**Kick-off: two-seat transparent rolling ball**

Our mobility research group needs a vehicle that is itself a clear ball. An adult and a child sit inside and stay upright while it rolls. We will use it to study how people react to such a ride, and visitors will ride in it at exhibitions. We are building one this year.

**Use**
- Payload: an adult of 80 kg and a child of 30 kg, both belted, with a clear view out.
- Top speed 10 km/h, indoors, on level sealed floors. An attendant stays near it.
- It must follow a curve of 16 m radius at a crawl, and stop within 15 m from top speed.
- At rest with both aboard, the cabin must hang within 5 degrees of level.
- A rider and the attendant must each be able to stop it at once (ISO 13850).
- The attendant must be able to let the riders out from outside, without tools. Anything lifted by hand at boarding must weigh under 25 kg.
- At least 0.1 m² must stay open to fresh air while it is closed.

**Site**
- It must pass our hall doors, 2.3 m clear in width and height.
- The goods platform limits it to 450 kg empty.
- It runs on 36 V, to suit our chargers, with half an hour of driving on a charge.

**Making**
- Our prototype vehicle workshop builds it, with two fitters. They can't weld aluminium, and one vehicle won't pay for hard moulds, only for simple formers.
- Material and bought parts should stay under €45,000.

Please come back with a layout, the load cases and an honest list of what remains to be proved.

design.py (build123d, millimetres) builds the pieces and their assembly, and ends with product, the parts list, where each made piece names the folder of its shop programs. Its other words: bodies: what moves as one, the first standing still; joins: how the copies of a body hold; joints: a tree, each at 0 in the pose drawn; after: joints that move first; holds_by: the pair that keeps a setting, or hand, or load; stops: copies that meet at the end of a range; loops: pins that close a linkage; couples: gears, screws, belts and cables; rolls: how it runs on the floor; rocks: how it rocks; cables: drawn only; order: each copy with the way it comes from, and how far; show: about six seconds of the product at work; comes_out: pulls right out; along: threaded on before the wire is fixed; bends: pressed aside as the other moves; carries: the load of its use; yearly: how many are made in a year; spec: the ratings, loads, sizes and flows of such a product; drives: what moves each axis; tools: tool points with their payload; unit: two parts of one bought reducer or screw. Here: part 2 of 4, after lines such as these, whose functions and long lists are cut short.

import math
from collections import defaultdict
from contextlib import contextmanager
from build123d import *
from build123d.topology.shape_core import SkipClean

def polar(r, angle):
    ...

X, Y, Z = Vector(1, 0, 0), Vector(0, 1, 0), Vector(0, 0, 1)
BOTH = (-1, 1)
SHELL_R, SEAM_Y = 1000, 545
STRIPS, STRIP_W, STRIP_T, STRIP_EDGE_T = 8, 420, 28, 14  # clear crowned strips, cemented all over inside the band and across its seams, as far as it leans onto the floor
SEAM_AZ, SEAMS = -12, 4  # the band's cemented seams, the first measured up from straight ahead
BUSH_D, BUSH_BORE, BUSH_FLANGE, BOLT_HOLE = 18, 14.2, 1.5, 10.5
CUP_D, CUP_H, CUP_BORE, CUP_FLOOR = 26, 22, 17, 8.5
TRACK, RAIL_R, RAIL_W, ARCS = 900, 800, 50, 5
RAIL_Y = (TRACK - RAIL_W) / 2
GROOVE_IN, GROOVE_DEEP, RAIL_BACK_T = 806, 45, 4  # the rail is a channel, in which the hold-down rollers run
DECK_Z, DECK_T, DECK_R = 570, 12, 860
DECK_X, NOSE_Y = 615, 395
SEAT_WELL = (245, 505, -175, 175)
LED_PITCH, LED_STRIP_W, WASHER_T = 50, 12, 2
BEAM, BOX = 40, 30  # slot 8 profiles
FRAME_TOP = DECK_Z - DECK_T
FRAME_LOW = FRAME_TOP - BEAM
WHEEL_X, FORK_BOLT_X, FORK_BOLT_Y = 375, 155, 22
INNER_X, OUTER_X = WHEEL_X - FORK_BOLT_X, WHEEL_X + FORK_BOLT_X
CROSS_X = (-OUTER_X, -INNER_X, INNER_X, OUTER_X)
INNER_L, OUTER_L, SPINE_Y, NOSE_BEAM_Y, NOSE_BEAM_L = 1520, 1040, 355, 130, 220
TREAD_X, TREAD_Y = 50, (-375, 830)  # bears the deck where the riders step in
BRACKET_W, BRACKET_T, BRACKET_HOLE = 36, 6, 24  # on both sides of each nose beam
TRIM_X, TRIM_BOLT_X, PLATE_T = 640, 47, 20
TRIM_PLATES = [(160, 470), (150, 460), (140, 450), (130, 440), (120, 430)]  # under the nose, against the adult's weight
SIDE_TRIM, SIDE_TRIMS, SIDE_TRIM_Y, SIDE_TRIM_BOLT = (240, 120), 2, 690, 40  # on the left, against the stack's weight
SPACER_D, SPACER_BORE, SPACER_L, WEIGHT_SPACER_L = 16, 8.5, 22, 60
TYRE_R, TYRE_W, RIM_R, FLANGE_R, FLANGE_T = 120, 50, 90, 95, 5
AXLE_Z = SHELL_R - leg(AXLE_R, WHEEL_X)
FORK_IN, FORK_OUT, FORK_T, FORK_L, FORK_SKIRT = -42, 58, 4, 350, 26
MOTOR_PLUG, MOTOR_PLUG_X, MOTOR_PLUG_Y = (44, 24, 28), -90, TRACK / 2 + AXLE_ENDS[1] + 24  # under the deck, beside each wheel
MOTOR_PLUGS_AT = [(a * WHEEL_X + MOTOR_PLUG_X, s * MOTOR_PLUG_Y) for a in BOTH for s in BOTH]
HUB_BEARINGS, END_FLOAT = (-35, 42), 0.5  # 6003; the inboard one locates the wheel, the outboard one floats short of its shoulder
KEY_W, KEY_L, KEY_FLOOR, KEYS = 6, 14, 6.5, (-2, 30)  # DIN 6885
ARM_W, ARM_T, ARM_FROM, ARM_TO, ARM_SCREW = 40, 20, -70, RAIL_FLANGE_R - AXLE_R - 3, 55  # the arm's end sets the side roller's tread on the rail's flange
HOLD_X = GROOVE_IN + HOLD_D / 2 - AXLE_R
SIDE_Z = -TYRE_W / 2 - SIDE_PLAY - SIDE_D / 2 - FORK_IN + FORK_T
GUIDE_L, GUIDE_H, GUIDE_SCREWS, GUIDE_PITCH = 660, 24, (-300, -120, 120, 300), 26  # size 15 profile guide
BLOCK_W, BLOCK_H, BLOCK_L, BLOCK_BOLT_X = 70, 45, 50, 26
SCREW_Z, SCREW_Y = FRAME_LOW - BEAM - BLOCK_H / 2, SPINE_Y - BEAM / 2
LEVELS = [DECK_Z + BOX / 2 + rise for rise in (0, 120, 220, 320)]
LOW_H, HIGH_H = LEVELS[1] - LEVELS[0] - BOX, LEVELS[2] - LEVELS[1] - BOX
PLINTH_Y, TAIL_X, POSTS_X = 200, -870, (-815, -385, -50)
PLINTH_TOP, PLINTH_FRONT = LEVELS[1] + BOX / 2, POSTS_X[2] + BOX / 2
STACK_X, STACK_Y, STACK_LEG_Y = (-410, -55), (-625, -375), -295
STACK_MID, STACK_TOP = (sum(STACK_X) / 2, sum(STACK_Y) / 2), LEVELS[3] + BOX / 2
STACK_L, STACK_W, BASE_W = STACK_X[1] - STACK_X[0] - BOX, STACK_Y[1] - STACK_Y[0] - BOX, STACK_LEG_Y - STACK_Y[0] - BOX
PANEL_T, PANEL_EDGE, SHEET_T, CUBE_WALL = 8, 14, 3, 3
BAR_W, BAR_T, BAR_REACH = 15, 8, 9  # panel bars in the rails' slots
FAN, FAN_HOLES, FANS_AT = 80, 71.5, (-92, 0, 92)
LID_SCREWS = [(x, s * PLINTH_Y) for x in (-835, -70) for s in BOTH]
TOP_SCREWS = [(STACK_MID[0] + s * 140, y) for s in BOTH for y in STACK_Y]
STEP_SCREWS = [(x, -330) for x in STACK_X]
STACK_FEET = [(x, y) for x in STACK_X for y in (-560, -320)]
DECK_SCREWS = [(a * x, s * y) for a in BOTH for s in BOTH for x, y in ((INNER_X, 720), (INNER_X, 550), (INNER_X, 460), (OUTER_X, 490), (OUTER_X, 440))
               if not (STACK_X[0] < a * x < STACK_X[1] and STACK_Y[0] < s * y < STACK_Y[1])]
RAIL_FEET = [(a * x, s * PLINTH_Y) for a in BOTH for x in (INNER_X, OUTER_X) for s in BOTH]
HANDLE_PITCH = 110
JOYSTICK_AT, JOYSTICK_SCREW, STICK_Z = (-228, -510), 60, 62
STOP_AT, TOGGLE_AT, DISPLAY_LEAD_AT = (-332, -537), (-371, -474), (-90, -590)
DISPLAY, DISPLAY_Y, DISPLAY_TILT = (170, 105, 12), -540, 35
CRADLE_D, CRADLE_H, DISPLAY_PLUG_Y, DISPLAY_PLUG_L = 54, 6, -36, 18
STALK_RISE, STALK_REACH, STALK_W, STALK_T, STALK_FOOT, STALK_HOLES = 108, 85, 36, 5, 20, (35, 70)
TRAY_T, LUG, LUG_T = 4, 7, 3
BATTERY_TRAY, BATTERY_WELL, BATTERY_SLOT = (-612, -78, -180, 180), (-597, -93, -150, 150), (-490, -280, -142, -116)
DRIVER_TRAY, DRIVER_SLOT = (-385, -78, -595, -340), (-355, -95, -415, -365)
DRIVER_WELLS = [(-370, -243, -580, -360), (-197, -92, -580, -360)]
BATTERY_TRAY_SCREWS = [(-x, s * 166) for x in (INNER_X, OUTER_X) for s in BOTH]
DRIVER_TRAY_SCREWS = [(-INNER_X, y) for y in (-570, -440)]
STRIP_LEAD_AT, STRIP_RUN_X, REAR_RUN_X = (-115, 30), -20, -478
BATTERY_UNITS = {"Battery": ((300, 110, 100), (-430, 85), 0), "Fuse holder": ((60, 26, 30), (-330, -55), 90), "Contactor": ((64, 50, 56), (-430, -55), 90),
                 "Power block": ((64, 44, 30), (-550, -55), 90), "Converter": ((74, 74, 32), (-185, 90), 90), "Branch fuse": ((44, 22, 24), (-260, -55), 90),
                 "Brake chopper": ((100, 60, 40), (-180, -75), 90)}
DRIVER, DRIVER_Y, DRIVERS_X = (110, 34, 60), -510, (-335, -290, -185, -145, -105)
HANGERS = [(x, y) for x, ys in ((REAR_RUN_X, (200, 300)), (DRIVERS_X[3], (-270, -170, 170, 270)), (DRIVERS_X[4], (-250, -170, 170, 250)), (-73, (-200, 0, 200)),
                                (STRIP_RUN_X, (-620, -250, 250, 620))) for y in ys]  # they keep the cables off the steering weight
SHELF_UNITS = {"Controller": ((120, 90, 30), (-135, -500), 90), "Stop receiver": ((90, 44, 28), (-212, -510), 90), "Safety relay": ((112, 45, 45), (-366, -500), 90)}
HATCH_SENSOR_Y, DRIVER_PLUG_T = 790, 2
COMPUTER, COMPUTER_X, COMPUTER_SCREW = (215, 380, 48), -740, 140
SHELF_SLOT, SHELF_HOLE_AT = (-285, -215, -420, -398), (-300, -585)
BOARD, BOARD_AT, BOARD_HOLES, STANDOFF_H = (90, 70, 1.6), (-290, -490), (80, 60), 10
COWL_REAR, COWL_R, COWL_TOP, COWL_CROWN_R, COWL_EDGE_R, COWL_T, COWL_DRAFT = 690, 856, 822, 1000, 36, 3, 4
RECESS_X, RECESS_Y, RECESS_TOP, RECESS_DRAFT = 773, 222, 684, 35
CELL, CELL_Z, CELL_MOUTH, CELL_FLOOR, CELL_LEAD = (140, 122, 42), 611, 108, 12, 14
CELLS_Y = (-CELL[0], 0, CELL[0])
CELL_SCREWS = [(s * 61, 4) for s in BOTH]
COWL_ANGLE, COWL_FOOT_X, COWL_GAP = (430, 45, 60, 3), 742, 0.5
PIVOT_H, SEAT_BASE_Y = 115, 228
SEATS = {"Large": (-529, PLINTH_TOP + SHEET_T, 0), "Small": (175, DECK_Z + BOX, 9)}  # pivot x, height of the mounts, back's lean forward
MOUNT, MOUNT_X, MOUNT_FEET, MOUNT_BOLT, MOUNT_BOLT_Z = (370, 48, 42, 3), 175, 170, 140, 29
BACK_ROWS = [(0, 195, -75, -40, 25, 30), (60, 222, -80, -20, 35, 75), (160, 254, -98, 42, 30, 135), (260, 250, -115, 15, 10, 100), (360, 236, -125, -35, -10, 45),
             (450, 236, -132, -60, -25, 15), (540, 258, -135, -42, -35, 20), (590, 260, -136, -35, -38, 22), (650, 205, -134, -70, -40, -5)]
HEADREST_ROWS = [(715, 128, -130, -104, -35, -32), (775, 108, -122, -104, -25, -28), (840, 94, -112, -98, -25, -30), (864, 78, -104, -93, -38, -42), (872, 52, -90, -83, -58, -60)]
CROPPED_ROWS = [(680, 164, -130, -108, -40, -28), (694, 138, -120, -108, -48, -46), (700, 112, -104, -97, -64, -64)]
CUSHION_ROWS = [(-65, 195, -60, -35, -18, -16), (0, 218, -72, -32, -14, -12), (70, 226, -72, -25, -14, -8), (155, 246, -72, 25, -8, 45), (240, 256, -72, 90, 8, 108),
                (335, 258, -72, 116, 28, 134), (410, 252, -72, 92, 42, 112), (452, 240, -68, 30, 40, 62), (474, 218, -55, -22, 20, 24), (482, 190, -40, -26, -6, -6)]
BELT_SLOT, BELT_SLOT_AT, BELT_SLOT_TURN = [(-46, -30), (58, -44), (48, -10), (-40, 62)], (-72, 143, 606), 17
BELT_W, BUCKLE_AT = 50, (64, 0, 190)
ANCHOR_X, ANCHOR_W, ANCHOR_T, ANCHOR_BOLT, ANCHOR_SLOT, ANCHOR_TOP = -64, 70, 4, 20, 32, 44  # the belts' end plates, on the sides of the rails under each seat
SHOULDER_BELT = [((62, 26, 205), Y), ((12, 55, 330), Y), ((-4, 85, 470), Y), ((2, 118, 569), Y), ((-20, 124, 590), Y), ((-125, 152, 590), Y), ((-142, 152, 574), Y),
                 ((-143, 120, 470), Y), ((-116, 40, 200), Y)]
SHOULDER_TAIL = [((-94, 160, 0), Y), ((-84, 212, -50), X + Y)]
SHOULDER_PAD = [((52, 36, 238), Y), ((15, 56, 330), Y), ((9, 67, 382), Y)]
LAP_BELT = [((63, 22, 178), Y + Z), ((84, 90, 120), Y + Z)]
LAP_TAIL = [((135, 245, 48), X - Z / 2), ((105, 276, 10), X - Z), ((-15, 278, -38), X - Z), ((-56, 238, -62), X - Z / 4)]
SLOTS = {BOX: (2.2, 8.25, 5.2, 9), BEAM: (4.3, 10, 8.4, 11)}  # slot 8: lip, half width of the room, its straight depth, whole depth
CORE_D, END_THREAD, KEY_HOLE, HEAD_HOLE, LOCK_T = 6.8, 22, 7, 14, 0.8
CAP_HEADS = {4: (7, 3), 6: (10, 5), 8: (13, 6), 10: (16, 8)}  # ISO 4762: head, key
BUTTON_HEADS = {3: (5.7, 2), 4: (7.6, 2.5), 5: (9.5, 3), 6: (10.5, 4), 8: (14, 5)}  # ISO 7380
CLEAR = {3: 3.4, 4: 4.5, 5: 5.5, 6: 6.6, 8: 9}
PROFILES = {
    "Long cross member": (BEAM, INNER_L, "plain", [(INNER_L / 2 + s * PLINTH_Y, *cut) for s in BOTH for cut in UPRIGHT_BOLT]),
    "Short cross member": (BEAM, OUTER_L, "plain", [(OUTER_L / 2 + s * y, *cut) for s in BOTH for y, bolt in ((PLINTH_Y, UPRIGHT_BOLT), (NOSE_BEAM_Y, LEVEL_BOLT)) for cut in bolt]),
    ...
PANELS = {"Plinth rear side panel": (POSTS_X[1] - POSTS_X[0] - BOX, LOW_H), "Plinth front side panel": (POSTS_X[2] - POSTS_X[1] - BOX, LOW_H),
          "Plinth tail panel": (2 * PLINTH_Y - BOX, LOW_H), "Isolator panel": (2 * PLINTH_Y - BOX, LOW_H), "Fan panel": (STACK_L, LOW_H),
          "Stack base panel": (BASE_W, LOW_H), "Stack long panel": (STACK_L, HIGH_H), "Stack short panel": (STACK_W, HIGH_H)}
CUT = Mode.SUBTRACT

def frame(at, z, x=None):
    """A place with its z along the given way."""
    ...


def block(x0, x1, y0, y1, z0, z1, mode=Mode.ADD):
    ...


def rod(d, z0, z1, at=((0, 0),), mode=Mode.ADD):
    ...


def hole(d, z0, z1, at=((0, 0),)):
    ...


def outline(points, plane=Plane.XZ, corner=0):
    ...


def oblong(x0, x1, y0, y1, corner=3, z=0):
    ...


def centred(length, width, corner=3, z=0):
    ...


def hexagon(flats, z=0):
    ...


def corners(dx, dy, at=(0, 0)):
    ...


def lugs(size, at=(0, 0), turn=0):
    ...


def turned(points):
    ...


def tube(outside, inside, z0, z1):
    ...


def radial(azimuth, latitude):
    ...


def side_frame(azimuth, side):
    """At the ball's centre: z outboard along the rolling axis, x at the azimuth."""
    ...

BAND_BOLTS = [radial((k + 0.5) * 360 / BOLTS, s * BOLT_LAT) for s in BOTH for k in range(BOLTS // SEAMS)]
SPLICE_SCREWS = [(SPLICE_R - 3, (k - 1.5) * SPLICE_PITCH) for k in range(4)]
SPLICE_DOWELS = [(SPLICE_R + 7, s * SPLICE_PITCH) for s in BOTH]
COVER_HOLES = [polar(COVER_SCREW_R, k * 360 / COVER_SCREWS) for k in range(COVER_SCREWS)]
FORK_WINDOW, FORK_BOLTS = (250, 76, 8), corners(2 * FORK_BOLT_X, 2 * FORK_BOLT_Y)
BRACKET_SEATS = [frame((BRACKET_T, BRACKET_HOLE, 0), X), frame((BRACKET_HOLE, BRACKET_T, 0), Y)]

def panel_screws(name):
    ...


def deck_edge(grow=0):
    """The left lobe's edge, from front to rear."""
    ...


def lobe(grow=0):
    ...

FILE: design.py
def make_deck():
    with BuildPart() as deck:
        with BuildSketch():
            Circle(DECK_R)
            add(oblong(-DECK_X, DECK_R, -NOSE_Y, NOSE_Y, 0), mode=Mode.INTERSECT)
            add(oblong(RECESS_X, SHELL_R, 7 - RECESS_Y, RECESS_Y - 7), mode=CUT)
            with PolarLocations(0, 2):
                add(lobe())
            for well in (BATTERY_WELL, SEAT_WELL, *DRIVER_WELLS):
                add(oblong(*well, 8), mode=CUT)
        extrude(amount=DECK_T)
        hole(CLEAR[8], 0, DECK_T, DECK_SCREWS + RAIL_FEET + STACK_FEET + BATTERY_TRAY_SCREWS + DRIVER_TRAY_SCREWS + [(COWL_FOOT_X, s * NOSE_BEAM_Y) for s in BOTH])
        hole(CLEAR[4], 0, DECK_T, [lug for at in MOTOR_PLUGS_AT for lug in lugs(MOTOR_PLUG, at)])
    return deck.part


def make_side_led_strip():
    edge = deck_edge(2)
    count = int(edge.length / LED_PITCH)
    with BuildPart() as strip:
        with BuildSketch():
            add(lobe(2))
            add(lobe(), mode=CUT)
            add(oblong(-SHELL_R, SHELL_R, 0, NOSE_Y + 10, 0), mode=CUT)
        extrude(amount=LED_STRIP_W)
        with Locations(*[frame(edge @ ((k + 0.5) / count) + Z * LED_STRIP_W / 2, Z, edge % ((k + 0.5) / count)) for k in range(count)]):
            Box(8, 3, 8)
    return strip.part


def make_nose_led_strip():
    with BuildPart() as strip:
        revolve(outline([(DECK_R, 0), (DECK_R + 2, 0), (DECK_R + 2, LED_STRIP_W), (DECK_R, LED_STRIP_W)], Plane.XZ.rotated((0, 0, -6))), Axis.Z, 12)
        with Locations((0, 0, LED_STRIP_W / 2)), PolarLocations(DECK_R + 2, 4, -4.5, 12):
            Box(3, 8, 8)
    return strip.part


def seat_feet(seat):
    return [(SEATS[seat][0] + MOUNT_X + a * MOUNT_FEET, s * PLINTH_Y) for a in BOTH for s in BOTH]


def make_plinth_lid():
    with BuildPart() as lid:
        extrude(oblong(TAIL_X - BOX / 2, PLINTH_FRONT, -PLINTH_Y - BOX / 2, PLINTH_Y + BOX / 2), SHEET_T)
        hole(CLEAR[6], 0, SHEET_T, LID_SCREWS)
        hole(CLEAR[8], 0, SHEET_T, seat_feet("Large"))
        hole(CLEAR[4], 0, SHEET_T, [(x, s * y) for s in BOTH for x, y in ((TAIL_X, HANDLE_PITCH / 2), (COMPUTER_X, COMPUTER_SCREW))])
        hole(30, 0, SHEET_T, [(COMPUTER_X, 0)])
    return lid.part


def make_stack_top():
    with BuildPart() as top:
        extrude(oblong(STACK_X[0] - BOX / 2, STACK_X[1] + BOX / 2, STACK_Y[0] - BOX / 2, STACK_Y[1] + BOX / 2), SHEET_T)
        hole(CLEAR[6], 0, SHEET_T, TOP_SCREWS)
        hole(CLEAR[4], 0, SHEET_T, [(JOYSTICK_AT[0], JOYSTICK_AT[1] + s * JOYSTICK_SCREW) for s in BOTH])
        hole(22.3, 0, SHEET_T, [STOP_AT, JOYSTICK_AT])  # IEC 60947-5-1 panel hole
        hole(12.2, 0, SHEET_T, [TOGGLE_AT, DISPLAY_LEAD_AT])
    return top.part


def make_step_cover():
    with BuildPart() as cover:
        extrude(oblong(STACK_X[0] - BOX / 2, STACK_X[1] + BOX / 2, STACK_Y[1] + BOX / 2 + 0.5, STACK_LEG_Y + BOX / 2), SHEET_T)
        hole(CLEAR[6], 0, SHEET_T, STEP_SCREWS)
    return cover.part


def make_battery_tray():
    with BuildPart() as tray:
        extrude(oblong(*BATTERY_TRAY, 6), TRAY_T)
        extrude(oblong(*BATTERY_SLOT, 8), TRAY_T, mode=CUT)
        hole(20, 0, TRAY_T, [STRIP_LEAD_AT])
        hole(CLEAR[8], 0, TRAY_T, BATTERY_TRAY_SCREWS)
        hole(4, 0, TRAY_T, [at for unit in BATTERY_UNITS.values() for at in lugs(*unit)])
    return tray.part


def make_driver_tray():
    with BuildPart() as tray:
        extrude(oblong(*DRIVER_TRAY, 6), TRAY_T)
        extrude(oblong(*DRIVER_SLOT, 8), TRAY_T, mode=CUT)
        hole(CLEAR[8], 0, TRAY_T, DRIVER_TRAY_SCREWS)
        hole(4, 0, TRAY_T, [at for x in DRIVERS_X for at in lugs(DRIVER, (x, DRIVER_Y), 90)])
    return tray.part


def edge_trim(slot):
    x0, x1, y0, y1 = slot
    with BuildPart() as trim:
        extrude(oblong(*slot, 8), -TRAY_T)
        extrude(oblong(x0 - 4, x1 + 4, y0 - 4, y1 + 4, 12), 1.5)
        extrude(oblong(x0 + 1.5, x1 - 1.5, y0 + 1.5, y1 - 1.5, 6.5), TRAY_T, both=True, mode=CUT)
    return trim.part


def make_battery_slot_trim():
    return edge_trim(BATTERY_SLOT)


def make_driver_slot_trim():
    return edge_trim(DRIVER_SLOT)


def make_cable_hanger():
    with BuildPart() as hanger:
        extrude(centred(20, 20), 2)
        block(-6, 6, -3, 3, 0, 25)
        block(-4.5, 4.5, -3, 3, 4, 23.5, CUT)
    return hanger.part


def make_shelf():  # its edges lie in the rails' slots
    with BuildPart() as shelf:
        with BuildSketch(), Locations(STACK_MID):
            Rectangle(STACK_L + 2 * BAR_REACH - 0.4, STACK_W - 1)
            Rectangle(STACK_L - 1, STACK_W + 2 * BAR_REACH - 0.4)
        extrude(amount=PANEL_T)
        extrude(oblong(*SHELF_SLOT, 8), PANEL_T, mode=CUT)
        hole(12, 0, PANEL_T, [SHELF_HOLE_AT])
        hole(CLEAR[3], 0, PANEL_T, corners(*BOARD_HOLES, BOARD_AT))
        hole(CLEAR[4], 0, PANEL_T, [at for unit in SHELF_UNITS.values() for at in lugs(*unit)])
    return shelf.part


def angle_section(foot, upright, t):
    """A bent angle across x: the heel at the origin, the foot toward -y."""
    with BuildSketch(Plane.YZ) as section:
        Polygon((0, 0), (0, upright), (-t, upright), (-t, t), (-foot, t), (-foot, 0), align=None)
        fillet(section.vertices().sort_by_distance((-t, t, 0))[0], t)
        fillet(section.vertices().sort_by_distance((0, 0, 0))[0], 2 * t)
    return section.sketch


MOUNT_HEEL = SEAT_BASE_Y + MOUNT[3]


def make_seat_mount():
    with BuildPart() as mount:
        extrude(angle_section(*MOUNT[1:]), MOUNT[0] / 2, both=True)
        hole(CLEAR[8], 0, MOUNT[3], [(s * MOUNT_FEET, PLINTH_Y - MOUNT_HEEL) for s in BOTH])
        hole(CLEAR[8], -MOUNT[3], 0, [frame((s * MOUNT_BOLT, 0, MOUNT_BOLT_Z), Y) for s in BOTH])
    return mount.part


STALK_BEND = Pos(2 * STALK_T, 0, STALK_RISE) * Rot(0, DISPLAY_TILT, 0) * Pos(-2 * STALK_T, 0, 0)  # where the leaning part starts


def make_display_stalk():
    with BuildPart() as stalk:
        block(0, STALK_T, -STALK_FOOT - 12, STALK_FOOT + 12, -BOX / 2, BOX / 2)
        block(0, STALK_T, -STALK_W / 2, STALK_W / 2, 0, STALK_RISE)
        revolve(stalk.faces().sort_by(Axis.Z)[-1], Axis((2 * STALK_T, 0, STALK_RISE), Y), DISPLAY_TILT)
        with Locations(STALK_BEND):
            block(0, STALK_T, -STALK_W / 2, STALK_W / 2, 0, STALK_REACH)
            hole(CLEAR[4], 0, STALK_T, [frame((0, 0, z), X) for z in STALK_HOLES])
        hole(CLEAR[6], 0, STALK_T, [frame((0, s * STALK_FOOT, 0), X) for s in BOTH])
    return stalk.part


# ================================================================ cowl and lamps
def cowl_body(inset, past):
    """The cowl as a solid, inset from its outside, and running past its rear and lower edges."""
    rear, low, far = COWL_REAR - past, DECK_Z + COWL_GAP - past, COWL_R + 40
    cos, sin = polar(1, COWL_DRAFT)

    def drafted(size, x):
        return size - (inset + (x - COWL_REAR) * sin) / cos

    def mouth(x):
        c, s = polar(1, RECESS_DRAFT)
        grow = (inset + (x - RECESS_X) * s) / c
        return outline([(-RECESS_Y - grow, 400), (RECESS_Y + grow, 400), (RECESS_Y + grow, RECESS_TOP + grow), (-RECESS_Y - grow, RECESS_TOP + grow)], Plane.YZ.offset(x))

    with BuildPart() as recess:
        loft([mouth(RECESS_X - inset), mouth(far)])
        fillet([e for e in recess.edges() if e.center().X < far - 1 and e.center().Z > 401], 6 + inset)
    with BuildPart() as body:
        extrude(outline([(x, s * drafted(NOSE_Y, x)) for x, s in ((rear, -1), (far, -1), (far, 1), (rear, 1))], Plane.XY.offset(low)), 400)
        rod(2 * (COWL_R - inset), 0, SHELL_R, [Rot(0, 0, 180)], Mode.INTERSECT)
        crown = COWL_TOP - COWL_CROWN_R
        revolve(outline([(600, crown), (far, crown), *[(x, crown - drafted(COWL_CROWN_R, x)) for x in (far, 600)]]), Axis((0, 0, crown), X), mode=Mode.INTERSECT)
        fillet([e for e in body.edges() if (e @ 0.5).X > rear + 1 and (e @ 0.5).Z > low + 1], COWL_EDGE_R - inset)
        add(recess.part, mode=CUT)
        rim = [e for e in body.edges(Select.NEW) if (e @ 0.5).Z > low + 1]
        fillet(rim, 10 - inset)
    return body.part


COWL_SCREWS = [(y + dy, CELL_Z + dz) for y in CELLS_Y for dy, dz in CELL_SCREWS]
COWL_LEADS = [(y, CELL_Z + 35) for y in CELLS_Y[::2]]


def make_cowl():
    with BuildPart() as cowl:
        add(cowl_body(0, 0))
        add(cowl_body(COWL_T, 20), mode=CUT)
        hole(CLEAR[4], -5, 1, [frame((RECESS_X, y, z), X) for y, z in COWL_SCREWS])
        hole(CELL_LEAD, -5, 1, [frame((RECESS_X, y, z), X) for y, z in COWL_LEADS])
    return cowl.part


def make_cowl_angle():
    with BuildPart() as angle:
        extrude(angle_section(*COWL_ANGLE[1:]), COWL_ANGLE[0] / 2, both=True)
        hole(CLEAR[8], 0, COWL_ANGLE[3], [(s * NOSE_BEAM_Y, COWL_FOOT_X - RECESS_X + COWL_T) for s in BOTH])
        hole(CLEAR[4], -COWL_ANGLE[3], 0, [frame((y, 0, z - DECK_Z), Y) for y, z in COWL_SCREWS])
    return angle.part


def octagon(flats, z):
    with BuildSketch(Plane.XY.offset(z)) as sketch:
        RegularPolygon(flats / 2, 8, major_radius=False, rotation=22.5)
    return sketch.sketch


def make_lamp_cell():
    w, h, deep = CELL
    with BuildPart() as cell:
        extrude(centred(w - 0.6, h), deep)
        extrude(centred(w - 9, h - 8, 2, deep - 8), 8, mode=CUT)
        extrude(octagon(CELL_MOUTH, CELL_FLOOR), deep, mode=CUT)
        hole(CELL_MOUTH - 16, 0, CELL_FLOOR)
        hole(3.3, 0, 14, CELL_SCREWS)
    return cell.part


def make_ring_lamp():
    with BuildPart() as lamp:
        extrude(octagon(CELL_MOUTH - 1, 0), 26)
        chamfer(lamp.edges().group_by(Axis.Z)[-1], 4)
        hole(48, 18, 26)
    return lamp.part


# ================================================================ seats
def even(rows, count):
    """Rows at even steps, on curves through the given ones that never overshoot them."""
    steps = [math.hypot(b[0] - a[0], max(abs(v - u) for u, v in zip(a[1:], b[1:]))) for a, b in zip(rows, rows[1:])]
    rates = [[(v - u) / h for u, v in zip(a, b)] for a, b, h in zip(rows, rows[1:], steps)]
    slopes = [rates[0], *([2 * p * q / (p + q) if p * q > 0 else 0 for p, q in zip(a, b)] for a, b in zip(rates, rates[1:])), rates[-1]]
    for i in range(count):
        s, k = i * sum(steps) / (count - 1), 0
        while k < len(steps) - 1 and s > steps[k]:
            s, k = s - steps[k], k + 1
        t, h = s / steps[k], steps[k]
        yield [(1 + 2 * t) * (1 - t) ** 2 * a + t * (1 - t) ** 2 * h * p + t * t * (3 - 2 * t) * b + t * t * (t - 1) * h * q for a, b, p, q in zip(rows[k], rows[k + 1], slopes[k], slopes[k + 1])]


def upholstery(rows, pad, lying=False):
    """The white pad, or the black shell behind it, lofted through the rows."""
    wires = []
    for along, half, back, seam, middle, bolster in even(rows, 16 if lying else 26):
        floor = (back + min(seam, middle)) / 2
        if pad:
            skin = [(1, seam), (0.97, seam + 0.7 * (bolster - seam)), (0.87, bolster), (0.72, middle + 0.55 * (bolster - middle)), (0.48, middle + 0.05 * (bolster - middle)), (0, middle)]
        else:
            skin = [(1, seam), (0.96 if lying else 0.84, back + 0.35 * (seam - back)), (0.65 if lying else 0.48, back + 0.04 * (seam - back)), (0, back)]
        points = [Vector(along, f * half, d) if lying else Vector(d, f * half, along) for f, d in [*skin, *[(-f, d) for f, d in skin[-2::-1]], (-0.55, floor), (0.55, floor)]]
        curve = Edge.make_spline(points[:-2], parameters=list(range(len(points) - 2)))
        wires.append(Wire([curve, *Wire.make_polygon([*points[-3:], points[0]], close=False).edges()]))
    return Solid.make_loft(wires)


def belt_slot(side, inset=0):
    x, y, z = BELT_SLOT_AT
    cos, sin = polar(1, -side * BELT_SLOT_TURN)
    with BuildSketch(Plane((x, side * y, z), (-sin, cos, 0), (cos, sin, 0))) as slot:
        Polygon(*[(side * u, v) for u, v in BELT_SLOT[::side]], align=None)
        fillet(slot.vertices(), 10)
        if inset:
            offset(amount=-inset)
    return slot.sketch


def recliner():
    with BuildPart() as arms:
        rod(20, -250, 250, [frame((0, 0, 0), Y)])
        for s in BOTH:
            extrude(outline([(-40, -4), (18, -4), (-8, 70), (-14, 215), (-46, 215)], Plane.XZ.offset(-s * 205), 10), 24, both=True)
    return arms.part


def back_shell(rows):
    with BuildPart() as shell:
        add(upholstery(rows, pad=False))
        for s in BOTH:
            extrude(belt_slot(s), 55, both=True)
            extrude(belt_slot(s, 6), 90, both=True, mode=CUT)
        add(recliner())
    return shell.part


def back_pad(rows):
    with BuildPart() as pad:
        add(upholstery(rows, pad=True))
        for s in BOTH:
            extrude(belt_slot(s), 120, both=True, mode=CUT)
        add(recliner(), mode=CUT)
    return pad.part


def make_large_seat_shell():
    return back_shell(BACK_ROWS + HEADREST_ROWS)


def make_large_seat_pad():
    return back_pad(BACK_ROWS + HEADREST_ROWS)


def make_small_seat_shell():
    return back_shell(BACK_ROWS + CROPPED_ROWS)


def make_small_seat_pad():
    return back_pad(BACK_ROWS + CROPPED_ROWS)


PAN_BOLTS = [frame((MOUNT_X + a * MOUNT_BOLT, s * SEAT_BASE_Y, MOUNT_BOLT_Z - PIVOT_H), Y * s) for s in BOTH for a in BOTH]


def make_seat_pan():
    with BuildPart() as pan:
        add(upholstery(CUSHION_ROWS, pad=False, lying=True))
        for s in BOTH:
            block(MOUNT_X - 195, MOUNT_X + 205, s * 130, s * SEAT_BASE_Y, 12 - PIVOT_H, -50)
            extrude(outline([(-40, -48), (150, -48), (150, -4), (20, 36), (-40, 30)], Plane.XZ.offset(-s * 247), 18), 17, both=True)  # recliner cover
            block(-20, 60, s * 190, s * 240, -60, -38)
            with Locations(frame((0, s * 230, 0), Y * s)):
                Cone(54, 46, 42, align=(Align.CENTER, Align.CENTER, Align.MIN))
        extrude(outline([(-40, -78), (-40, -62), (-66, -50), (-66, -3), (-78, -3), (-76, -66)], corner=4), 200, both=True)  # rear apron
        hole(8, -16, 0, PAN_BOLTS)
        hole(20, -250, 250, [frame((0, 0, 0), Y)])
    return pan.part


def make_seat_cushion():
    with BuildPart() as cushion:
        add(upholstery(CUSHION_ROWS, pad=True, lying=True))
    return cushion.part


def webbing(rows, side, width=BELT_W, thick=3):
    points, widths = [[Vector(x, side * y, z) for x, y, z in column] for column in zip(*rows)]
    ways = [(b - a).normalized() for a, b in zip(points, points[1:])]
    planes = [Plane(at, across, across.cross(a + b).cross(across)) for at, across, a, b in zip(points, widths, [ways[0], *ways], [*ways, ways[-1]])]
    for pair in zip(planes, planes[1:]):
        loft([Face.make_rect(width, thick, plane) for plane in pair], ruled=True)


def anchor_frame(seat, side):
    """From the recliner's pivot to the slot in the rail's side: y up, z outward."""
    return frame((ANCHOR_X, side * (PLINTH_Y + BOX / 2), LEVELS[seat == "Large"] - SEATS[seat][1] - PIVOT_H), Y * side, -X * side)


def make_belt_anchor():
    with BuildPart() as plate:
        extrude(oblong(-ANCHOR_W / 2, ANCHOR_W / 2, -13, ANCHOR_TOP, 6), ANCHOR_T)
        extrude(oblong(-BELT_W / 2 - 2, BELT_W / 2 + 2, ANCHOR_SLOT - 6, ANCHOR_SLOT, 1.5), ANCHOR_T, mode=CUT)
        hole(CLEAR[8], 0, ANCHOR_T, [(s * ANCHOR_BOLT, 0) for s in BOTH])
    return plate.part


def harness(seat):
    back = Rot(0, SEATS[seat][2], 0)

    def leaning(rows):
        return [[(back * Pos(v)).position for v in row] for row in rows]

    with BuildPart() as belts:
        rod(84, -10, 8, [back * frame(BUCKLE_AT, X)])
        x, y, z = SHOULDER_BELT[-1][0]
        with Locations(back * Pos(x, 0, z)):  # the patch that joins the shoulder belts behind the seat
            Box(9, 2 * y + BELT_W + 10, 30)
        for s in BOTH:
            for belt, tail, out in ((SHOULDER_BELT, SHOULDER_TAIL, 0), (LAP_BELT, LAP_TAIL, ANCHOR_T + 1)):
                webbing([*leaning(belt), *tail, ((anchor_frame(seat, 1) * Pos(0, ANCHOR_TOP + 6, out)).position, X)], s)
            with Locations(anchor_frame(seat, s)):  # both belts are sewn round the plate's bar
                block(-BELT_W / 2 - 1, BELT_W / 2 + 1, ANCHOR_SLOT - 3, ANCHOR_TOP + 10, -3, ANCHOR_T + 4)
                block(-BELT_W, BELT_W, ANCHOR_SLOT, ANCHOR_TOP, 0, ANCHOR_T, CUT)
            webbing(leaning(SHOULDER_PAD), s, BELT_W + 12, 14)
            with Locations(back):
                block(-4, 12, s * 38, s * 102, 388, 414)  # adjusters
            with Locations(back * frame((84, s * 90, 120), X, Y * s + Z)):
                Box(BELT_W + 12, 24, 14)
    return belts.part


def make_harness():
    return harness("Large")


def make_small_harness():
    return harness("Small")


def make_buckle():
    return turned([(0, 8), (34, 8), (34, 18), (28, 24), (20, 24), (18, 30), (0, 30)])


# ================================================================ controls and electrics
def lugged_box(size, ribs=0):
    length, width, height = size
    with BuildPart() as unit:
        extrude(centred(length, width), height)
        extrude(centred(length + 4 * LUG, min(width, 40) - 8), LUG_T)
        if ribs:
            with Locations((0, 0, height / 2)), GridLocations(length / (ribs + 1), width, ribs, 2):
                Box(4, 6, height, mode=CUT)
        hole(CLEAR[4], 0, LUG_T, lugs(size))
    return unit.part


def make_battery():
    return lugged_box(BATTERY_UNITS["Battery"][0])


def make_fuse_holder():
    return lugged_box(BATTERY_UNITS["Fuse holder"][0])


def make_branch_fuse():
    return lugged_box(BATTERY_UNITS["Branch fuse"][0])


def make_contactor():
    return lugged_box(BATTERY_UNITS["Contactor"][0])


def make_power_block():
    return lugged_box(BATTERY_UNITS["Power block"][0])


def make_converter():
    return lugged_box(BATTERY_UNITS["Converter"][0], 6)


def make_brake_chopper():
    return lugged_box(BATTERY_UNITS["Brake chopper"][0], 8)


def driver(ribs):
    with BuildPart() as unit:
        add(lugged_box(DRIVER, ribs))
        extrude(outline([(-9, 10), (9, 10), (9, 40), (5, 44), (-9, 44)], Plane.YZ.offset(DRIVER[0] / 2)), DRIVER_PLUG_T)  # the motor's keyed plug
    return unit.part


def make_wheel_driver():
    return driver(9)


def make_servo_driver():
    return driver(4)


def make_motor_plug():
    return lugged_box(MOTOR_PLUG)


def make_controller():
    return lugged_box(SHELF_UNITS["Controller"][0])


def make_stop_receiver():
    return lugged_box(SHELF_UNITS["Stop receiver"][0])


def make_safety_relay():
    return lugged_box(SHELF_UNITS["Safety relay"][0])


def make_hatch_sensor():
    with BuildPart() as sensor:
        block(-7, 44, -9, 9, 0, LUG_T)
        block(10, 44, -9, 9, 0, 24)
        rod(12, 44, 48, [frame((0, 0, 12), X)])
        hole(CLEAR[4], 0, LUG_T)
    return sensor.part


def make_stop_board():
    with BuildPart() as board:
        extrude(centred(*BOARD[:2], 0), BOARD[2])
        hole(3.2, 0, BOARD[2], corners(*BOARD_HOLES))
    return board.part


def make_standoff():
    with BuildPart() as post:
        extrude(hexagon(5.5), STANDOFF_H)
        hole(3, 0, STANDOFF_H)
    return post.part


def make_computer():
    length, width, height = COMPUTER
    with BuildPart() as case:
        extrude(centred(length, width, 14), height - 18)
        extrude(centred(length - 6, width - 6, 11), height - 10)
        extrude(centred(length, width, 14, height - 15), 15)
        chamfer(case.edges().group_by(Axis.Z)[-1], 5)
        extrude(centred(length - 60, width - 90, 10, height), -3, mode=CUT)
        hole(4, 0, 9, [(0, s * COMPUTER_SCREW) for s in BOTH])
    return case.part


def make_bow_handle():
    half = HANDLE_PITCH / 2
    with BuildPart() as handle:
        with BuildLine():
            FilletPolyline((0, -half, 0), (0, -half, 40), (0, half, 40), (0, half, 0), radius=12)
        with BuildSketch(), Locations((0, -half)):
            Circle(4)
        sweep()
        hole(4, 0, 10, [(0, s * half) for s in BOTH])
    return handle.part


def make_fan():
    with BuildPart() as fan:
        extrude(centred(FAN, FAN, 4), -25)
        hole(FAN - 4, -25, 0)
        rod(32, -25, -2)
        block(-39, 39, -2, 2, -25, -22)
        block(-2, 2, -39, 39, -25, -22)
        with Locations((0, 0, -12)), PolarLocations(25, 7):
            Box(22, 16, 1.2, rotation=(40, 0, 0))
        hole(CLEAR[4], -25, 0, corners(FAN_HOLES, FAN_HOLES))
    return fan.part


def make_fan_guard():
    with BuildPart() as guard:
        with BuildSketch():
            for r in (38, 30, 22, 14):
                Circle(r)
                Circle(r - 1.6, mode=CUT)
            for turn in (45, -45):
                Rectangle(FAN_HOLES * math.sqrt(2), 1.6, rotation=turn)
            with GridLocations(FAN_HOLES, FAN_HOLES, 2, 2):
                Circle(4.2)
                Circle(CLEAR[4] / 2, mode=CUT)
        extrude(amount=1.6)
    return guard.part


def make_joystick_foot():
    with BuildPart() as foot:
        revolve(outline([(0, 0), (85, 0), (85, 20), (81, 24), (0, 24)]), Axis.Z)
        hole(4, 0, 9, [(0, s * JOYSTICK_SCREW) for s in BOTH])
    return foot.part


def make_joystick_base():
    with BuildPart() as base:
        revolve(outline([(0, 24), (78, 24), (72, 42), (50, 62), (48, 66), (51, 67), (51, 72), (44, 73), (42, 70), (0, 70)]), Axis.Z)
        rod(12, -3, 2.5, [Rot(0, 0, s * turn) * frame((61, 0, 52), (20, 0, 22), Y) for s in BOTH for turn in (70, 90, 110)])  # buttons
        with Locations((0, 0, STICK_Z)):
            Sphere(25.1, mode=CUT)
    return base.part


def make_joystick_grip():
    sections = [(38, 0, 20, 17), (70, 2, 23, 19), (105, 8, 20, 17), (130, 14, 27, 23), (152, 18, 26, 23), (163, 21, 14, 13)]  # height, lead, half length, half width
    with BuildPart() as grip:
        for z, x, a, b in sections:
            with BuildSketch(Plane.XY.offset(z)), Locations((x, 0)):
                Ellipse(a, b)
        loft()
        revolve(outline([(0, 20), (9, 20), (9, 32), (36, 34), (36, 39), (0, 44)]), Axis.Z)  # stem and hand rest
        Sphere(25)
        block(24, 36, -5, 5, 100, 122)  # trigger
        rod(9, -8, 4, [frame((x, y, z), (-2, y / 15, 1), Vector(1, 0, 2)) for x, y, z in ((-5, 0, 156), (-9, -11, 144), (-9, 11, 144))])  # thumb buttons
    return grip.part


def make_display():
    w, h, t = DISPLAY
    with BuildPart() as display:
        extrude(centred(w, h, 8), t)
        for s in BOTH:
            block(s * (w / 2 - 2), s * (w / 2 + 7), -20, 20, 0, t + 2)  # cradle jaws
        extrude(centred(w - 26, h - 20, 1, t), -1, mode=CUT)
        rod(CRADLE_D, -CRADLE_H, 0)
        hole(5, -CRADLE_H, 0, [polar(CRADLE_D / 2 + 1, 30 * k) for k in range(12)])  # flutes of the cradle's ring nut
        block(w / 2, w / 2 + DISPLAY_PLUG_L, DISPLAY_PLUG_Y - 6, DISPLAY_PLUG_Y + 6, 2, t - 2)
        hole(4, -CRADLE_H, 2, [(0, s * (STALK_HOLES[1] - STALK_HOLES[0]) / 2) for s in BOTH])
    return display.part


def make_screen():
    with BuildPart() as glass:
        extrude(centred(DISPLAY[0] - 26, DISPLAY[1] - 20, 1, DISPLAY[2]), -1)
    return glass.part


def make_stop_button():
    return turned([(0, -42), (10, -42), (10, -16), (11, -16), (11, 0), (15, 0), (15, 8), (10, 8), (10, 14), (18, 14), (18, 24), (13, 29), (0, 30)])


def make_isolator():
    with BuildPart() as switch:
        revolve(outline([(0, -50), (10.5, -50), (10.5, -18), (11, -18), (11, 0), (22, 0), (20, 8), (0, 8)]), Axis.Z)
        block(-22, 22, -5, 5, 8, 26)
    return switch.part


def make_charging_socket():
    return turned([(0, -36), (10, -36), (10, -18), (11, -18), (11, 0), (14, 0), (14, 3), (8, 3), (8, -12), (0, -12)])


def make_toggle_switch():
    return turned([(0, -28), (5.5, -28), (5.5, -10), (6, -10), (6, 0), (9, 0), (9, 3), (6, 3), (6, 10), (2, 10), (3.5, 28), (0, 30)])


def plain_nut(d, flats, height):
    with BuildPart() as nut:
        extrude(hexagon(flats), height)
        hole(d, 0, height)
    return nut.part


def make_panel_nut():
    return plain_nut(22, 27, 6)


def make_toggle_nut():
    return plain_nut(12, 15, 3)


# ================================================================ fasteners
def cap_screw(d, length):
    head, key = CAP_HEADS[d]
    with BuildPart() as screw:
        rod(d, -length, 0)
        rod(head, 0, d)
        extrude(hexagon(key, d), -0.55 * d, mode=CUT)
    return screw.part


def button_screw(d, length):
    (head, key), h = BUTTON_HEADS[d], 0.55 * d
    with BuildPart() as screw:
        revolve(outline([(0, -length), (d / 2, -length), (d / 2, 0), (head / 2, 0), (head / 2, 0.3 * h), (0.24 * head, h), (0, h)]), Axis.Z)
        extrude(hexagon(key, h), -0.6 * h, mode=CUT)
    return screw.part

def make_tapping_screw():
    return turned([(0, -16), (0.4, -16), (2.1, -12.6), (2.1, 0), (4, 0), (4, 2), (2.6, 3.5), (0, 3.5)])


def lock_nut(d, flats, height, overall):
    with BuildPart() as nut:
        extrude(hexagon(flats), height)
        rod(0.88 * flats, 0, overall)
        hole(d, 0, overall)
    return nut.part


def make_axle_nut():
    return lock_nut(12, 18, 10.8, 14.4)


def make_weight_nut():
    return lock_nut(8, 13, 6.8, 9.2)


def make_arm_nut():
    return lock_nut(6, 10, 5.2, 7)


def make_small_nut():
    return lock_nut(4, 7, 3.2, 5)


def make_shell_washer():
    return tube(10, 5.3, 0, 1)


def make_deck_washer():
    return tube(24, 8.4, 0, WASHER_T)


def make_lock_washer():
    return tube(13, 8.4, 0, LOCK_T)


def grommet(r, t):
    return turned([(r - 3, 1.5), (r + 1.5, 1.5), (r + 1.5, 0), (r, 0), (r, -t), (r + 0.7, -t), (r - 0.6, -t - 2), (r - 3, -t - 2)])


def make_grommet():
    return grommet(6.1, SHEET_T)


def make_tray_grommet():
    return grommet(10, TRAY_T)


def make_axle_washer():
    return tube(24, 13, 0, 2.5)


def slot_nut(size, d):
    lip = SLOTS[size][0]
    with BuildPart() as nut:
        block(-9, 9, -6.5, 6.5, -lip - 0.15 * size, -lip)
        block(-9, 9, -4.05, 4.05, -lip, -0.4)
        hole(d, -size, 0)
    return nut.part


# ================================================================ where each copy stands, in the order of assembly
PLACES, BODIES, JOINS, STEPS = defaultdict(list), defaultdict(list, cart=[]), [], [[]]
CENTRE, HALF = Pos(0, 0, SHELL_R), BOX / 2
DOOR, AISLE_X = Y * 1600, 20  # the way out through the open side, between the seats
# Screws without a lock nut have a nylon locking patch, since liquid lockers craze acrylic


def place(piece, places, body="cart"):
    places = [places] if isinstance(places, Location) else places
    names = [f"{piece}-{len(PLACES[piece]) + k + 1}" for k in range(len(places))]
    PLACES[piece] += places
    BODIES[body] += names
    return names


def put(names, way=Z, travel=None, **more):
    travel = travel or (1600 if names[0].startswith("Slot nut") else 900 if names[0].startswith(("@", "Band", "Plinth top")) else 400)
    STEPS[-1].append({"put": names, **(more or {"from": [round(v, 5) for v in way], "travel": travel})})
    return names


def by_way(*moves):
    return {"path": [[round(v, 2) for v in move] for move in moves]}


def from_door(at, *moves):
    return by_way(*moves, X * (AISLE_X - sum(moves, at.position).X), DOOR * math.copysign(1, at.position.Y))


def bring_in(name, way=Z, travel=None, **more):
    steps = STEPS.pop()
    STEPS[-1].append({"group": name, "steps": steps})
    put(["@" + name], way, travel, **more)


@contextmanager
def group(name, way=Z, travel=None, **more):
    """What is put inside is built aside, and then comes in as one."""
    STEPS.append([])
    yield
    bring_in(name, way, travel, **more)


def fit(piece, places, body="cart", travel=None, inside=False):
    """Copies that each come in along their own z; inside the ball, after they have come through its nearer side."""
    places = [places] if isinstance(places, Location) else places
    names, ways = place(piece, places, body), defaultdict(list)
    for name, at in zip(names, places):
        way = at.z_axis.direction
        if inside:
            put([name], **from_door(at, way * (200 if way.Z < -0.5 else travel)))
        else:
            ways[tuple(round(v, 5) + 0 for v in way)].append(name)
    for way, same in ways.items():
        put(same, way, travel)
    return names


def cap(d, length, places, body="cart", inside=False):
    return fit(f"Cap screw M{d}x{length}", places, body, length + 30, inside)


def button(d, length, places, body="cart", inside=False):
    return fit(f"Button screw M{d}x{length}", places, body, length + 30, inside)


def core_screws(length, places, inside=False):
    """Screws through a beam, given on its face; their heads pass the slot's lips and bear on the core."""
    seats = [at * Pos(0, 0, -SLOTS[BEAM][3]) for at in places]
    fit("Lock washer", seats, travel=40, inside=inside)
    cap(8, length, [at * Pos(0, 0, LOCK_T) for at in seats], inside=inside)


def up(points, z):
    return [Pos(x, y, z) for x, y in points]


def down(points, z):
    return [frame((x, y, z), -Z) for x, y in points]


def nuts(size, d, points, face, slot):
    return place(f"Slot nut {size} M{d}", [frame(at, face, slot) for at in points])


def anchor_nuts(seat, side):
    return nuts(BOX, 8, [(SEATS[seat][0] + ANCHOR_X + a * ANCHOR_BOLT, side * (PLINTH_Y + BOX / 2), LEVELS[seat == "Large"]) for a in BOTH], Y * side, X)


def member(piece, start, way):
    return place(piece, frame(start, way))


def join(a, b, how):
    JOINS.append([a[0], b[0], how])


def end_screws(*ends):
    """Screws in a profile's end whose heads slide into the slot of the next: (middle of the end face, way out)."""
    button(8, 20, [frame(Vector(at) + way * SLOTS[BOX][0], way) for at, way in ends])


def tie(piece, start, way, comes=Z):
    put(member(piece, start, way), comes)
    end_screws((start, -way), (Vector(start) + way * PROFILES[piece][1], way))


def cube(at, sx, sy, sz):
    """A corner cube whose three seats look along these signs of x, y and z."""
    return place("Corner cube", frame(at, Z * sz, X * sx if sx * sy * sz > 0 else Y * sy))


def cube_screws(*seats):
    button(8, 20, [frame(Vector(at) + way * (BOX / 2 - CUBE_WALL), -way) for at, way in seats])


@contextmanager
def glazed(piece, at, out):
    """A panel on its two bars, let down into the rail's slot; gives the place of its inner face."""
    w, h = PANELS[piece]
    middle = frame(at, out, Z.cross(out))
    inner = middle * Pos(0, 0, BAR_T / 2)
    with group(f"{piece} {len(PLACES[piece]) + 1}".lower()):
        sheet = put(place(piece, inner))
        put(place("Long panel bar" if h == LOW_H else "Short panel bar", [middle * Pos(s * (w / 2 - PANEL_EDGE), 0) for s in BOTH]), -out)
        button(4, 16, [inner * Pos(x, y, PANEL_T) for x, y in panel_screws(piece)])
        yield sheet, inner


def glaze(piece, at, out):
    with glazed(piece, at, out):
        pass


# ---------------------------------------------------------------- rails and band
# The rails are held at their gauge while the band is closed round them. The polymerising cement is annealed at 80 C in the empty ball, before the bolts go in (15 N m).
for s, side in zip(BOTH, ("right", "left")):
    with group(f"{side} rail", Y * s):
        for k in range(ARCS):
            put(place("Rail arc", CENTRE * side_frame(SEAM_AZ + k * 360 / ARCS, s) * Pos(0, 0, RAIL_Y) * Rot(0, 0, -90), "shell"), -Y * s)
        for k in range(ARCS):
            at = CENTRE * side_frame(SEAM_AZ + (k + 0.5) * 360 / ARCS, s) * Pos(0, 0, RAIL_Y)
            fit("Splice plate", at * frame((0, 0, GROOVE_DEEP), -Z), "shell")
            for dowel in fit("Splice dowel", [at * spot for spot in up(SPLICE_DOWELS, RAIL_W)], "shell", 40):
                join([dowel], [f"Splice plate-{len(PLACES['Splice plate'])}"], "press")
            button(6, 14, [at * spot for spot in up(SPLICE_SCREWS, RAIL_W)], "shell")
        tape = put(place("Ring cushion", CENTRE * side_frame(SEAM_AZ, s) * Pos(0, 0, RAIL_Y), "shell"), in_place="wound")
        join(tape, [f"Rail arc-{len(PLACES['Rail arc'])}"], "glue")
QUARTERS = [CENTRE * Rot(0, -SEAM_AZ - k * 360 / SEAMS, 0) for k in range(SEAMS)]
strips = [put(place("Track strip", CENTRE * Rot(0, 90 - SEAM_AZ - k * 360 / STRIPS, 0), "shell"), Y, STRIP_W + 20) for k in range(STRIPS)]
quarters = [put(place("Band quarter", at, "shell"), radial(SEAM_AZ + (k + 0.5) * 360 / SEAMS, 0)) for k, at in enumerate(QUARTERS)]
for ring in (strips, quarters):
    for k, piece in enumerate(ring):
        join(piece, ring[k - 1], "glue")
for k, piece in enumerate(quarters):
    for step in range(3):
        join(piece, strips[(2 * k + step) % STRIPS], "glue")
BOLT_SEATS = [at * Location(Plane(way * SHELL_R, z_dir=way)) for at in QUARTERS for way in BAND_BOLTS]
fit("Bolt bush", BOLT_SEATS, "shell")
fit("Bolt cup", [at * Pos(0, 0, BUSH_FLANGE) for at in BOLT_SEATS], "shell")
cap(10, 35, [at * Pos(0, 0, BUSH_FLANGE + CUP_FLOOR) for at in BOLT_SEATS], "shell")

# ---------------------------------------------------------------- chassis
STEPS.append([])  # the cart is built beside the ball
FORK_Y = TRACK / 2 + (FORK_IN + FORK_OUT) / 2
SIDE_TRIM_BOLTS = [(-INNER_X, SIDE_TRIM_Y + s * SIDE_TRIM_BOLT) for s in BOTH]
BEAM_Z, SPINE_Z, SENSOR_X = FRAME_TOP - BEAM / 2, FRAME_LOW - BEAM / 2, -90
HATCH_SENSOR = frame((TREAD_X - BEAM / 2, HATCH_SENSOR_Y, BEAM_Z), -X, (0, HATCH_SENSOR_Y, BEAM_Z - SHELL_R))  # it looks along the ball's radius, square to the hatch
TRIM_BOLTS = corners(2 * TRIM_BOLT_X, 2 * NOSE_BEAM_Y, (TRIM_X, 0))
for s in BOTH:
    with group(f"spine {s + 2}"):
        put(member("Spine", (-OUTER_X - BEAM / 2, s * SPINE_Y, SPINE_Z), X))
        put(nuts(BEAM, 8, [(a * BLOCK_BOLT_X, s * SPINE_Y, FRAME_LOW - BEAM) for a in BOTH], -Z, X)
            + nuts(BEAM, 8, [(-SENSOR_X, s * SCREW_Y, SPINE_Z)], -Y * s, X) + nuts(BEAM, 4, [(SENSOR_X, s * SCREW_Y, SPINE_Z)], -Y * s, X), X)
        fit("Buffer", frame((-SENSOR_X, s * SCREW_Y, SPINE_Z), -Y * s))
        fit("Limit sensor", frame((SENSOR_X, s * SCREW_Y, SPINE_Z), -Y * s, X * s))
        cap(4, 12, frame((SENSOR_X, s * (SCREW_Y - LUG_T), SPINE_Z), -Y * s))
for k, x in enumerate(CROSS_X):
    inner = abs(x) == INNER_X
    with group(f"cross member {k + 1}"):
        put(member("Long cross member" if inner else "Short cross member", (x, (INNER_L if inner else OUTER_L) / 2, BEAM_Z), -Y))
        put(nuts(BEAM, 8, [(x, y, FRAME_TOP) for at, y in DECK_SCREWS + BATTERY_TRAY_SCREWS + DRIVER_TRAY_SCREWS if at == x], Z, Y)
            + nuts(BEAM, 8, [(x, s * y, FRAME_LOW) for s in BOTH for y in (SPINE_Y, FORK_Y - FORK_BOLT_Y, FORK_Y + FORK_BOLT_Y)], -Z, Y)
            + nuts(BEAM, 8, [(x, y, FRAME_LOW) for at, y in SIDE_TRIM_BOLTS if at == x], -Z, Y)
            + nuts(BEAM, 8, [(x + BEAM / 2, s * NOSE_BEAM_Y + b * (BEAM / 2 + BRACKET_HOLE), BEAM_Z) for s in BOTH for b in BOTH if x == OUTER_X], X, Y)
            + nuts(BEAM, 4, [(x, y, FRAME_LOW) for y in GUIDE_SCREWS if inner], -Z, Y), Y)
    core_screws(40, down([(x, s * SPINE_Y) for s in BOTH], FRAME_LOW - BEAM))
with group("tread"):
    put(member("Tread member", (TREAD_X, TREAD_Y[1], BEAM_Z), -Y))
    put(nuts(BEAM, 8, [(TREAD_X, s * SPINE_Y, FRAME_LOW) for s in BOTH], -Z, Y) + nuts(BEAM, 4, [HATCH_SENSOR.position], -X, Y), Y)
    fit("Hatch sensor", HATCH_SENSOR)
    cap(4, 12, HATCH_SENSOR * Pos(0, 0, LUG_T))
core_screws(40, down([(TREAD_X, s * SPINE_Y) for s in BOTH], FRAME_LOW - BEAM))
for s in BOTH:
    root = Vector(OUTER_X + BEAM / 2, s * NOSE_BEAM_Y, BEAM_Z)
    put(member("Nose beam", root, X), X)
    core_screws(45, [frame(root - X * BEAM, -X)])
    put(nuts(BEAM, 8, [(x, y, FRAME_LOW) for x, y in TRIM_BOLTS if y == root.Y], -Z, X) + nuts(BEAM, 8, [(COWL_FOOT_X, root.Y, FRAME_TOP)], Z, X), X)
    for b in BOTH:
        heel = frame(root + Y * b * BEAM / 2, Z * b)
        put(nuts(BEAM, 8, [heel.position + X * BRACKET_HOLE], Y * b, X), X)
        put(place("Angle bracket", heel))
        button(8, 16, [heel * seat for seat in BRACKET_SEATS])

# ---------------------------------------------------------------- trim plates
top = FRAME_LOW - SPACER_L
with group("trim plates", -Z):
    for k, letter in reversed(list(enumerate("ABCDE"))):
        put(place(f"Trim plate {letter}", Pos(TRIM_X, 0, top - (k + 1) * PLATE_T)))
    fit("Spacer", up(TRIM_BOLTS, top))
cap(8, 130, down(TRIM_BOLTS, top - len(TRIM_PLATES) * PLATE_T))
for k in range(SIDE_TRIMS):
    put(place("Side trim plate", Pos(-INNER_X, SIDE_TRIM_Y, FRAME_LOW - k * PLATE_T) * Rot(0, 0, 90)), -Z)
cap(8, 50, down(SIDE_TRIM_BOLTS, FRAME_LOW - SIDE_TRIMS * PLATE_T))

# ---------------------------------------------------------------- the four wheels
CORNERS = {"front right": (1, -1), "front left": (1, 1), "rear right": (-1, -1), "rear left": (-1, 1)}
HINGES = {}


def hub_bearing(at, wheel, seat, way):
    rings = put(place("Hub bearing outer", at, wheel) + place("Hub bearing inner", at), way)
    join(rings, seat, "press")
    return rings[1:]


for corner, (a, s) in CORNERS.items():
    wheel, out = f"{corner} wheel", Y * s
    hub = frame((a * WHEEL_X, s * TRACK / 2, AXLE_Z), out)
    bridge = Pos(a * WHEEL_X, s * FORK_Y, FRAME_LOW)
    arm = frame((hub * Pos(0, 0, FORK_IN - FORK_T)).position, out, (a * WHEEL_X, 0, AXLE_Z - SHELL_R))
    HINGES.update({wheel: hub, f"{corner} lip roller": arm * Pos(HOLD_X, 0, SPACER_L), f"{corner} side roller": arm * frame((ARM_TO, 0, SIDE_Z), X)})
    with group(f"{corner} fork", -Z):
        put(place("Fork", bridge))
        with group(f"{corner} hub motor", -Z):
            axle = put(place("Axle", hub))
            for key in fit("Key", [hub * frame((KEY_FLOOR, 0, z), X, Z) for z in KEYS]):
                join([key], axle, "press")
            stator = put(place("Stator", hub), -out)
            join(stator, axle, "glue")
            join(put(place("Encoder head", hub), -out), stator, "glue")
            join(put(place("Brake magnet", hub), out), axle, "glue")
            with group(f"{corner} rotor", out):
                shell = put(place("Hub", hub, wheel))
                hub_bearing(hub * Pos(0, 0, HUB_BEARINGS[1]), wheel, shell, -out)
                join(put(place("Brake disc", hub, wheel), -out), shell, "glue")
                join(put(place("Magnet ring", hub, wheel), -out), shell, "glue")
                join(put(place("Tyre", hub, wheel), -out), shell, "press")
            with group(f"{corner} cover", -out):
                cover = put(place("Hub cover", hub, wheel))
                join(hub_bearing(hub * Pos(0, 0, HUB_BEARINGS[0]), wheel, cover, out), axle, "press")  # pushed on by its inner ring, through the cover's bore
                join(put(place("Encoder ring", hub, wheel), out), cover, "glue")
            button(4, 12, [hub * at for at in down(COVER_HOLES, -TYRE_W / 2)], wheel)
        fit("Axle washer", hub * Pos(0, 0, FORK_OUT + FORK_T))
        fit("Axle nut", hub * Pos(0, 0, FORK_OUT + FORK_T + 2.5))
        with group(f"{corner} rollers", -out):
            put(place("Roller arm", arm))
            body = f"{corner} side roller"
            put(place("Side roller stud", HINGES[body]) + place("Side roller", HINGES[body], body), HINGES[body].z_axis.direction)
        put(place("Arm nut", arm * Pos(-ARM_SCREW, 0, FORK_T)), -X * a, 200)
        cap(6, 35, arm * frame((-ARM_SCREW, 0, -ARM_T), -Z))
        fit("Axle nut", arm * frame((0, 0, -ARM_T), -Z))
    button(8, 14, [bridge * at for at in down(FORK_BOLTS, -FORK_T)])

# ---------------------------------------------------------------- deck, trays and power units
deck = put(place("Deck", Pos(0, 0, FRAME_TOP)))
fit("Deck washer", up(DECK_SCREWS, DECK_Z), travel=30)
button(8, 22, up(DECK_SCREWS, DECK_Z + WASHER_T))
for s in BOTH:
    join(put(place("Side LED strip", Pos(0, 0, FRAME_TOP) * Rot(0, 0, 90 - 90 * s)), Z), deck, "glue")
    join(put(place("Nose LED strip", Pos(0, 0, FRAME_TOP) * Rot(0, 0, 21 * s)), X), deck, "glue")
TRAY_Z = DECK_Z + TRAY_T
for hanger in fit("Cable hanger", down(HANGERS, FRAME_TOP)):
    join([hanger], deck, "glue")
for at in MOTOR_PLUGS_AT:
    put(place("Motor plug", down([at], FRAME_TOP)), -Z)
    button(4, 22, up(lugs(MOTOR_PLUG, at), DECK_Z))
    fit("Small nut", down(lugs(MOTOR_PLUG, at), FRAME_TOP - LUG_T))
for kind in ("Driver", "Battery"):
    tray = put(place(f"{kind} tray", Pos(0, 0, DECK_Z)))
    join(fit(f"{kind} slot trim", Pos(0, 0, TRAY_Z)), tray, "glue")
join(fit("Tray grommet", Pos(*STRIP_LEAD_AT, TRAY_Z)), tray, "snap")
button(8, 25, up(BATTERY_TRAY_SCREWS + DRIVER_TRAY_SCREWS, TRAY_Z))
DRIVERS = [("Servo driver" if x == DRIVERS_X[-1] else "Wheel driver", (DRIVER, (x, DRIVER_Y), 90)) for x in DRIVERS_X]
for piece, (size, at, turn) in [*BATTERY_UNITS.items(), *DRIVERS]:
    put(place(piece, Pos(*at, TRAY_Z) * Rot(0, 0, turn)))
    button(4, 8, up(lugs(size, at, turn), TRAY_Z + LUG_T))

# ---------------------------------------------------------------- cowl and lamps
put(place("Cowl angle", Pos(RECESS_X - COWL_T, 0, DECK_Z) * Rot(0, 0, -90)))
button(8, 25, up([(COWL_FOOT_X, s * NOSE_BEAM_Y) for s in BOTH], DECK_Z + COWL_ANGLE[3]))
put(place("Cowl", Pos()), X)
for y in CELLS_Y:
    at = frame((RECESS_X, y, CELL_Z), X)
    cell = fit("Lamp cell", at)
    fit("Tapping screw", [at * spot for spot in down(CELL_SCREWS, -COWL_T - COWL_ANGLE[3])])
    if y:
        join(fit("Ring lamp", at * Pos(0, 0, CELL_FLOOR)), cell, "glue")


# ---------------------------------------------------------------- equipment stack
def stack_ring(z, with_nuts=False):
    """Four rails between four cubes."""
    for y, b in zip(STACK_Y, BOTH):
        with group(f"stack rail {len(PLACES['Stack long rail']) + 1}", Y * b):
            put(member("Stack long rail", (STACK_X[0] + HALF, y, z), X))
            if with_nuts:
                put(nuts(BOX, 6, [(*at, z + HALF) for at in TOP_SCREWS if at[1] == y], Z, X), X)
            for x, a in zip(STACK_X, BOTH):
                put(cube((x, y, z), -a, -b, -1), X * a)
                cube_screws(((x, y, z), -X * a))
        if b < 0:
            for x, a in zip(STACK_X, BOTH):
                put(member("Stack short rail", (x, y + HALF, z), Y), X * a)
            if with_nuts:
                put(nuts(BOX, 6, [(STACK_X[1] + HALF, DISPLAY_Y + s * STALK_FOOT, z) for s in BOTH], X, Y), Y)
        cube_screws(*[((x, y, z), -Y * b) for x in STACK_X])


def stack_tier(z):
    for k, s in enumerate(BOTH):
        glaze("Stack long panel", (STACK_MID[0], STACK_Y[k], z), Y * s)
        glaze("Stack short panel", (STACK_X[k], STACK_MID[1], z), X * s)


SHELF_Z, DESK_Z = LEVELS[2] + PANEL_T / 2, STACK_TOP + SHEET_T
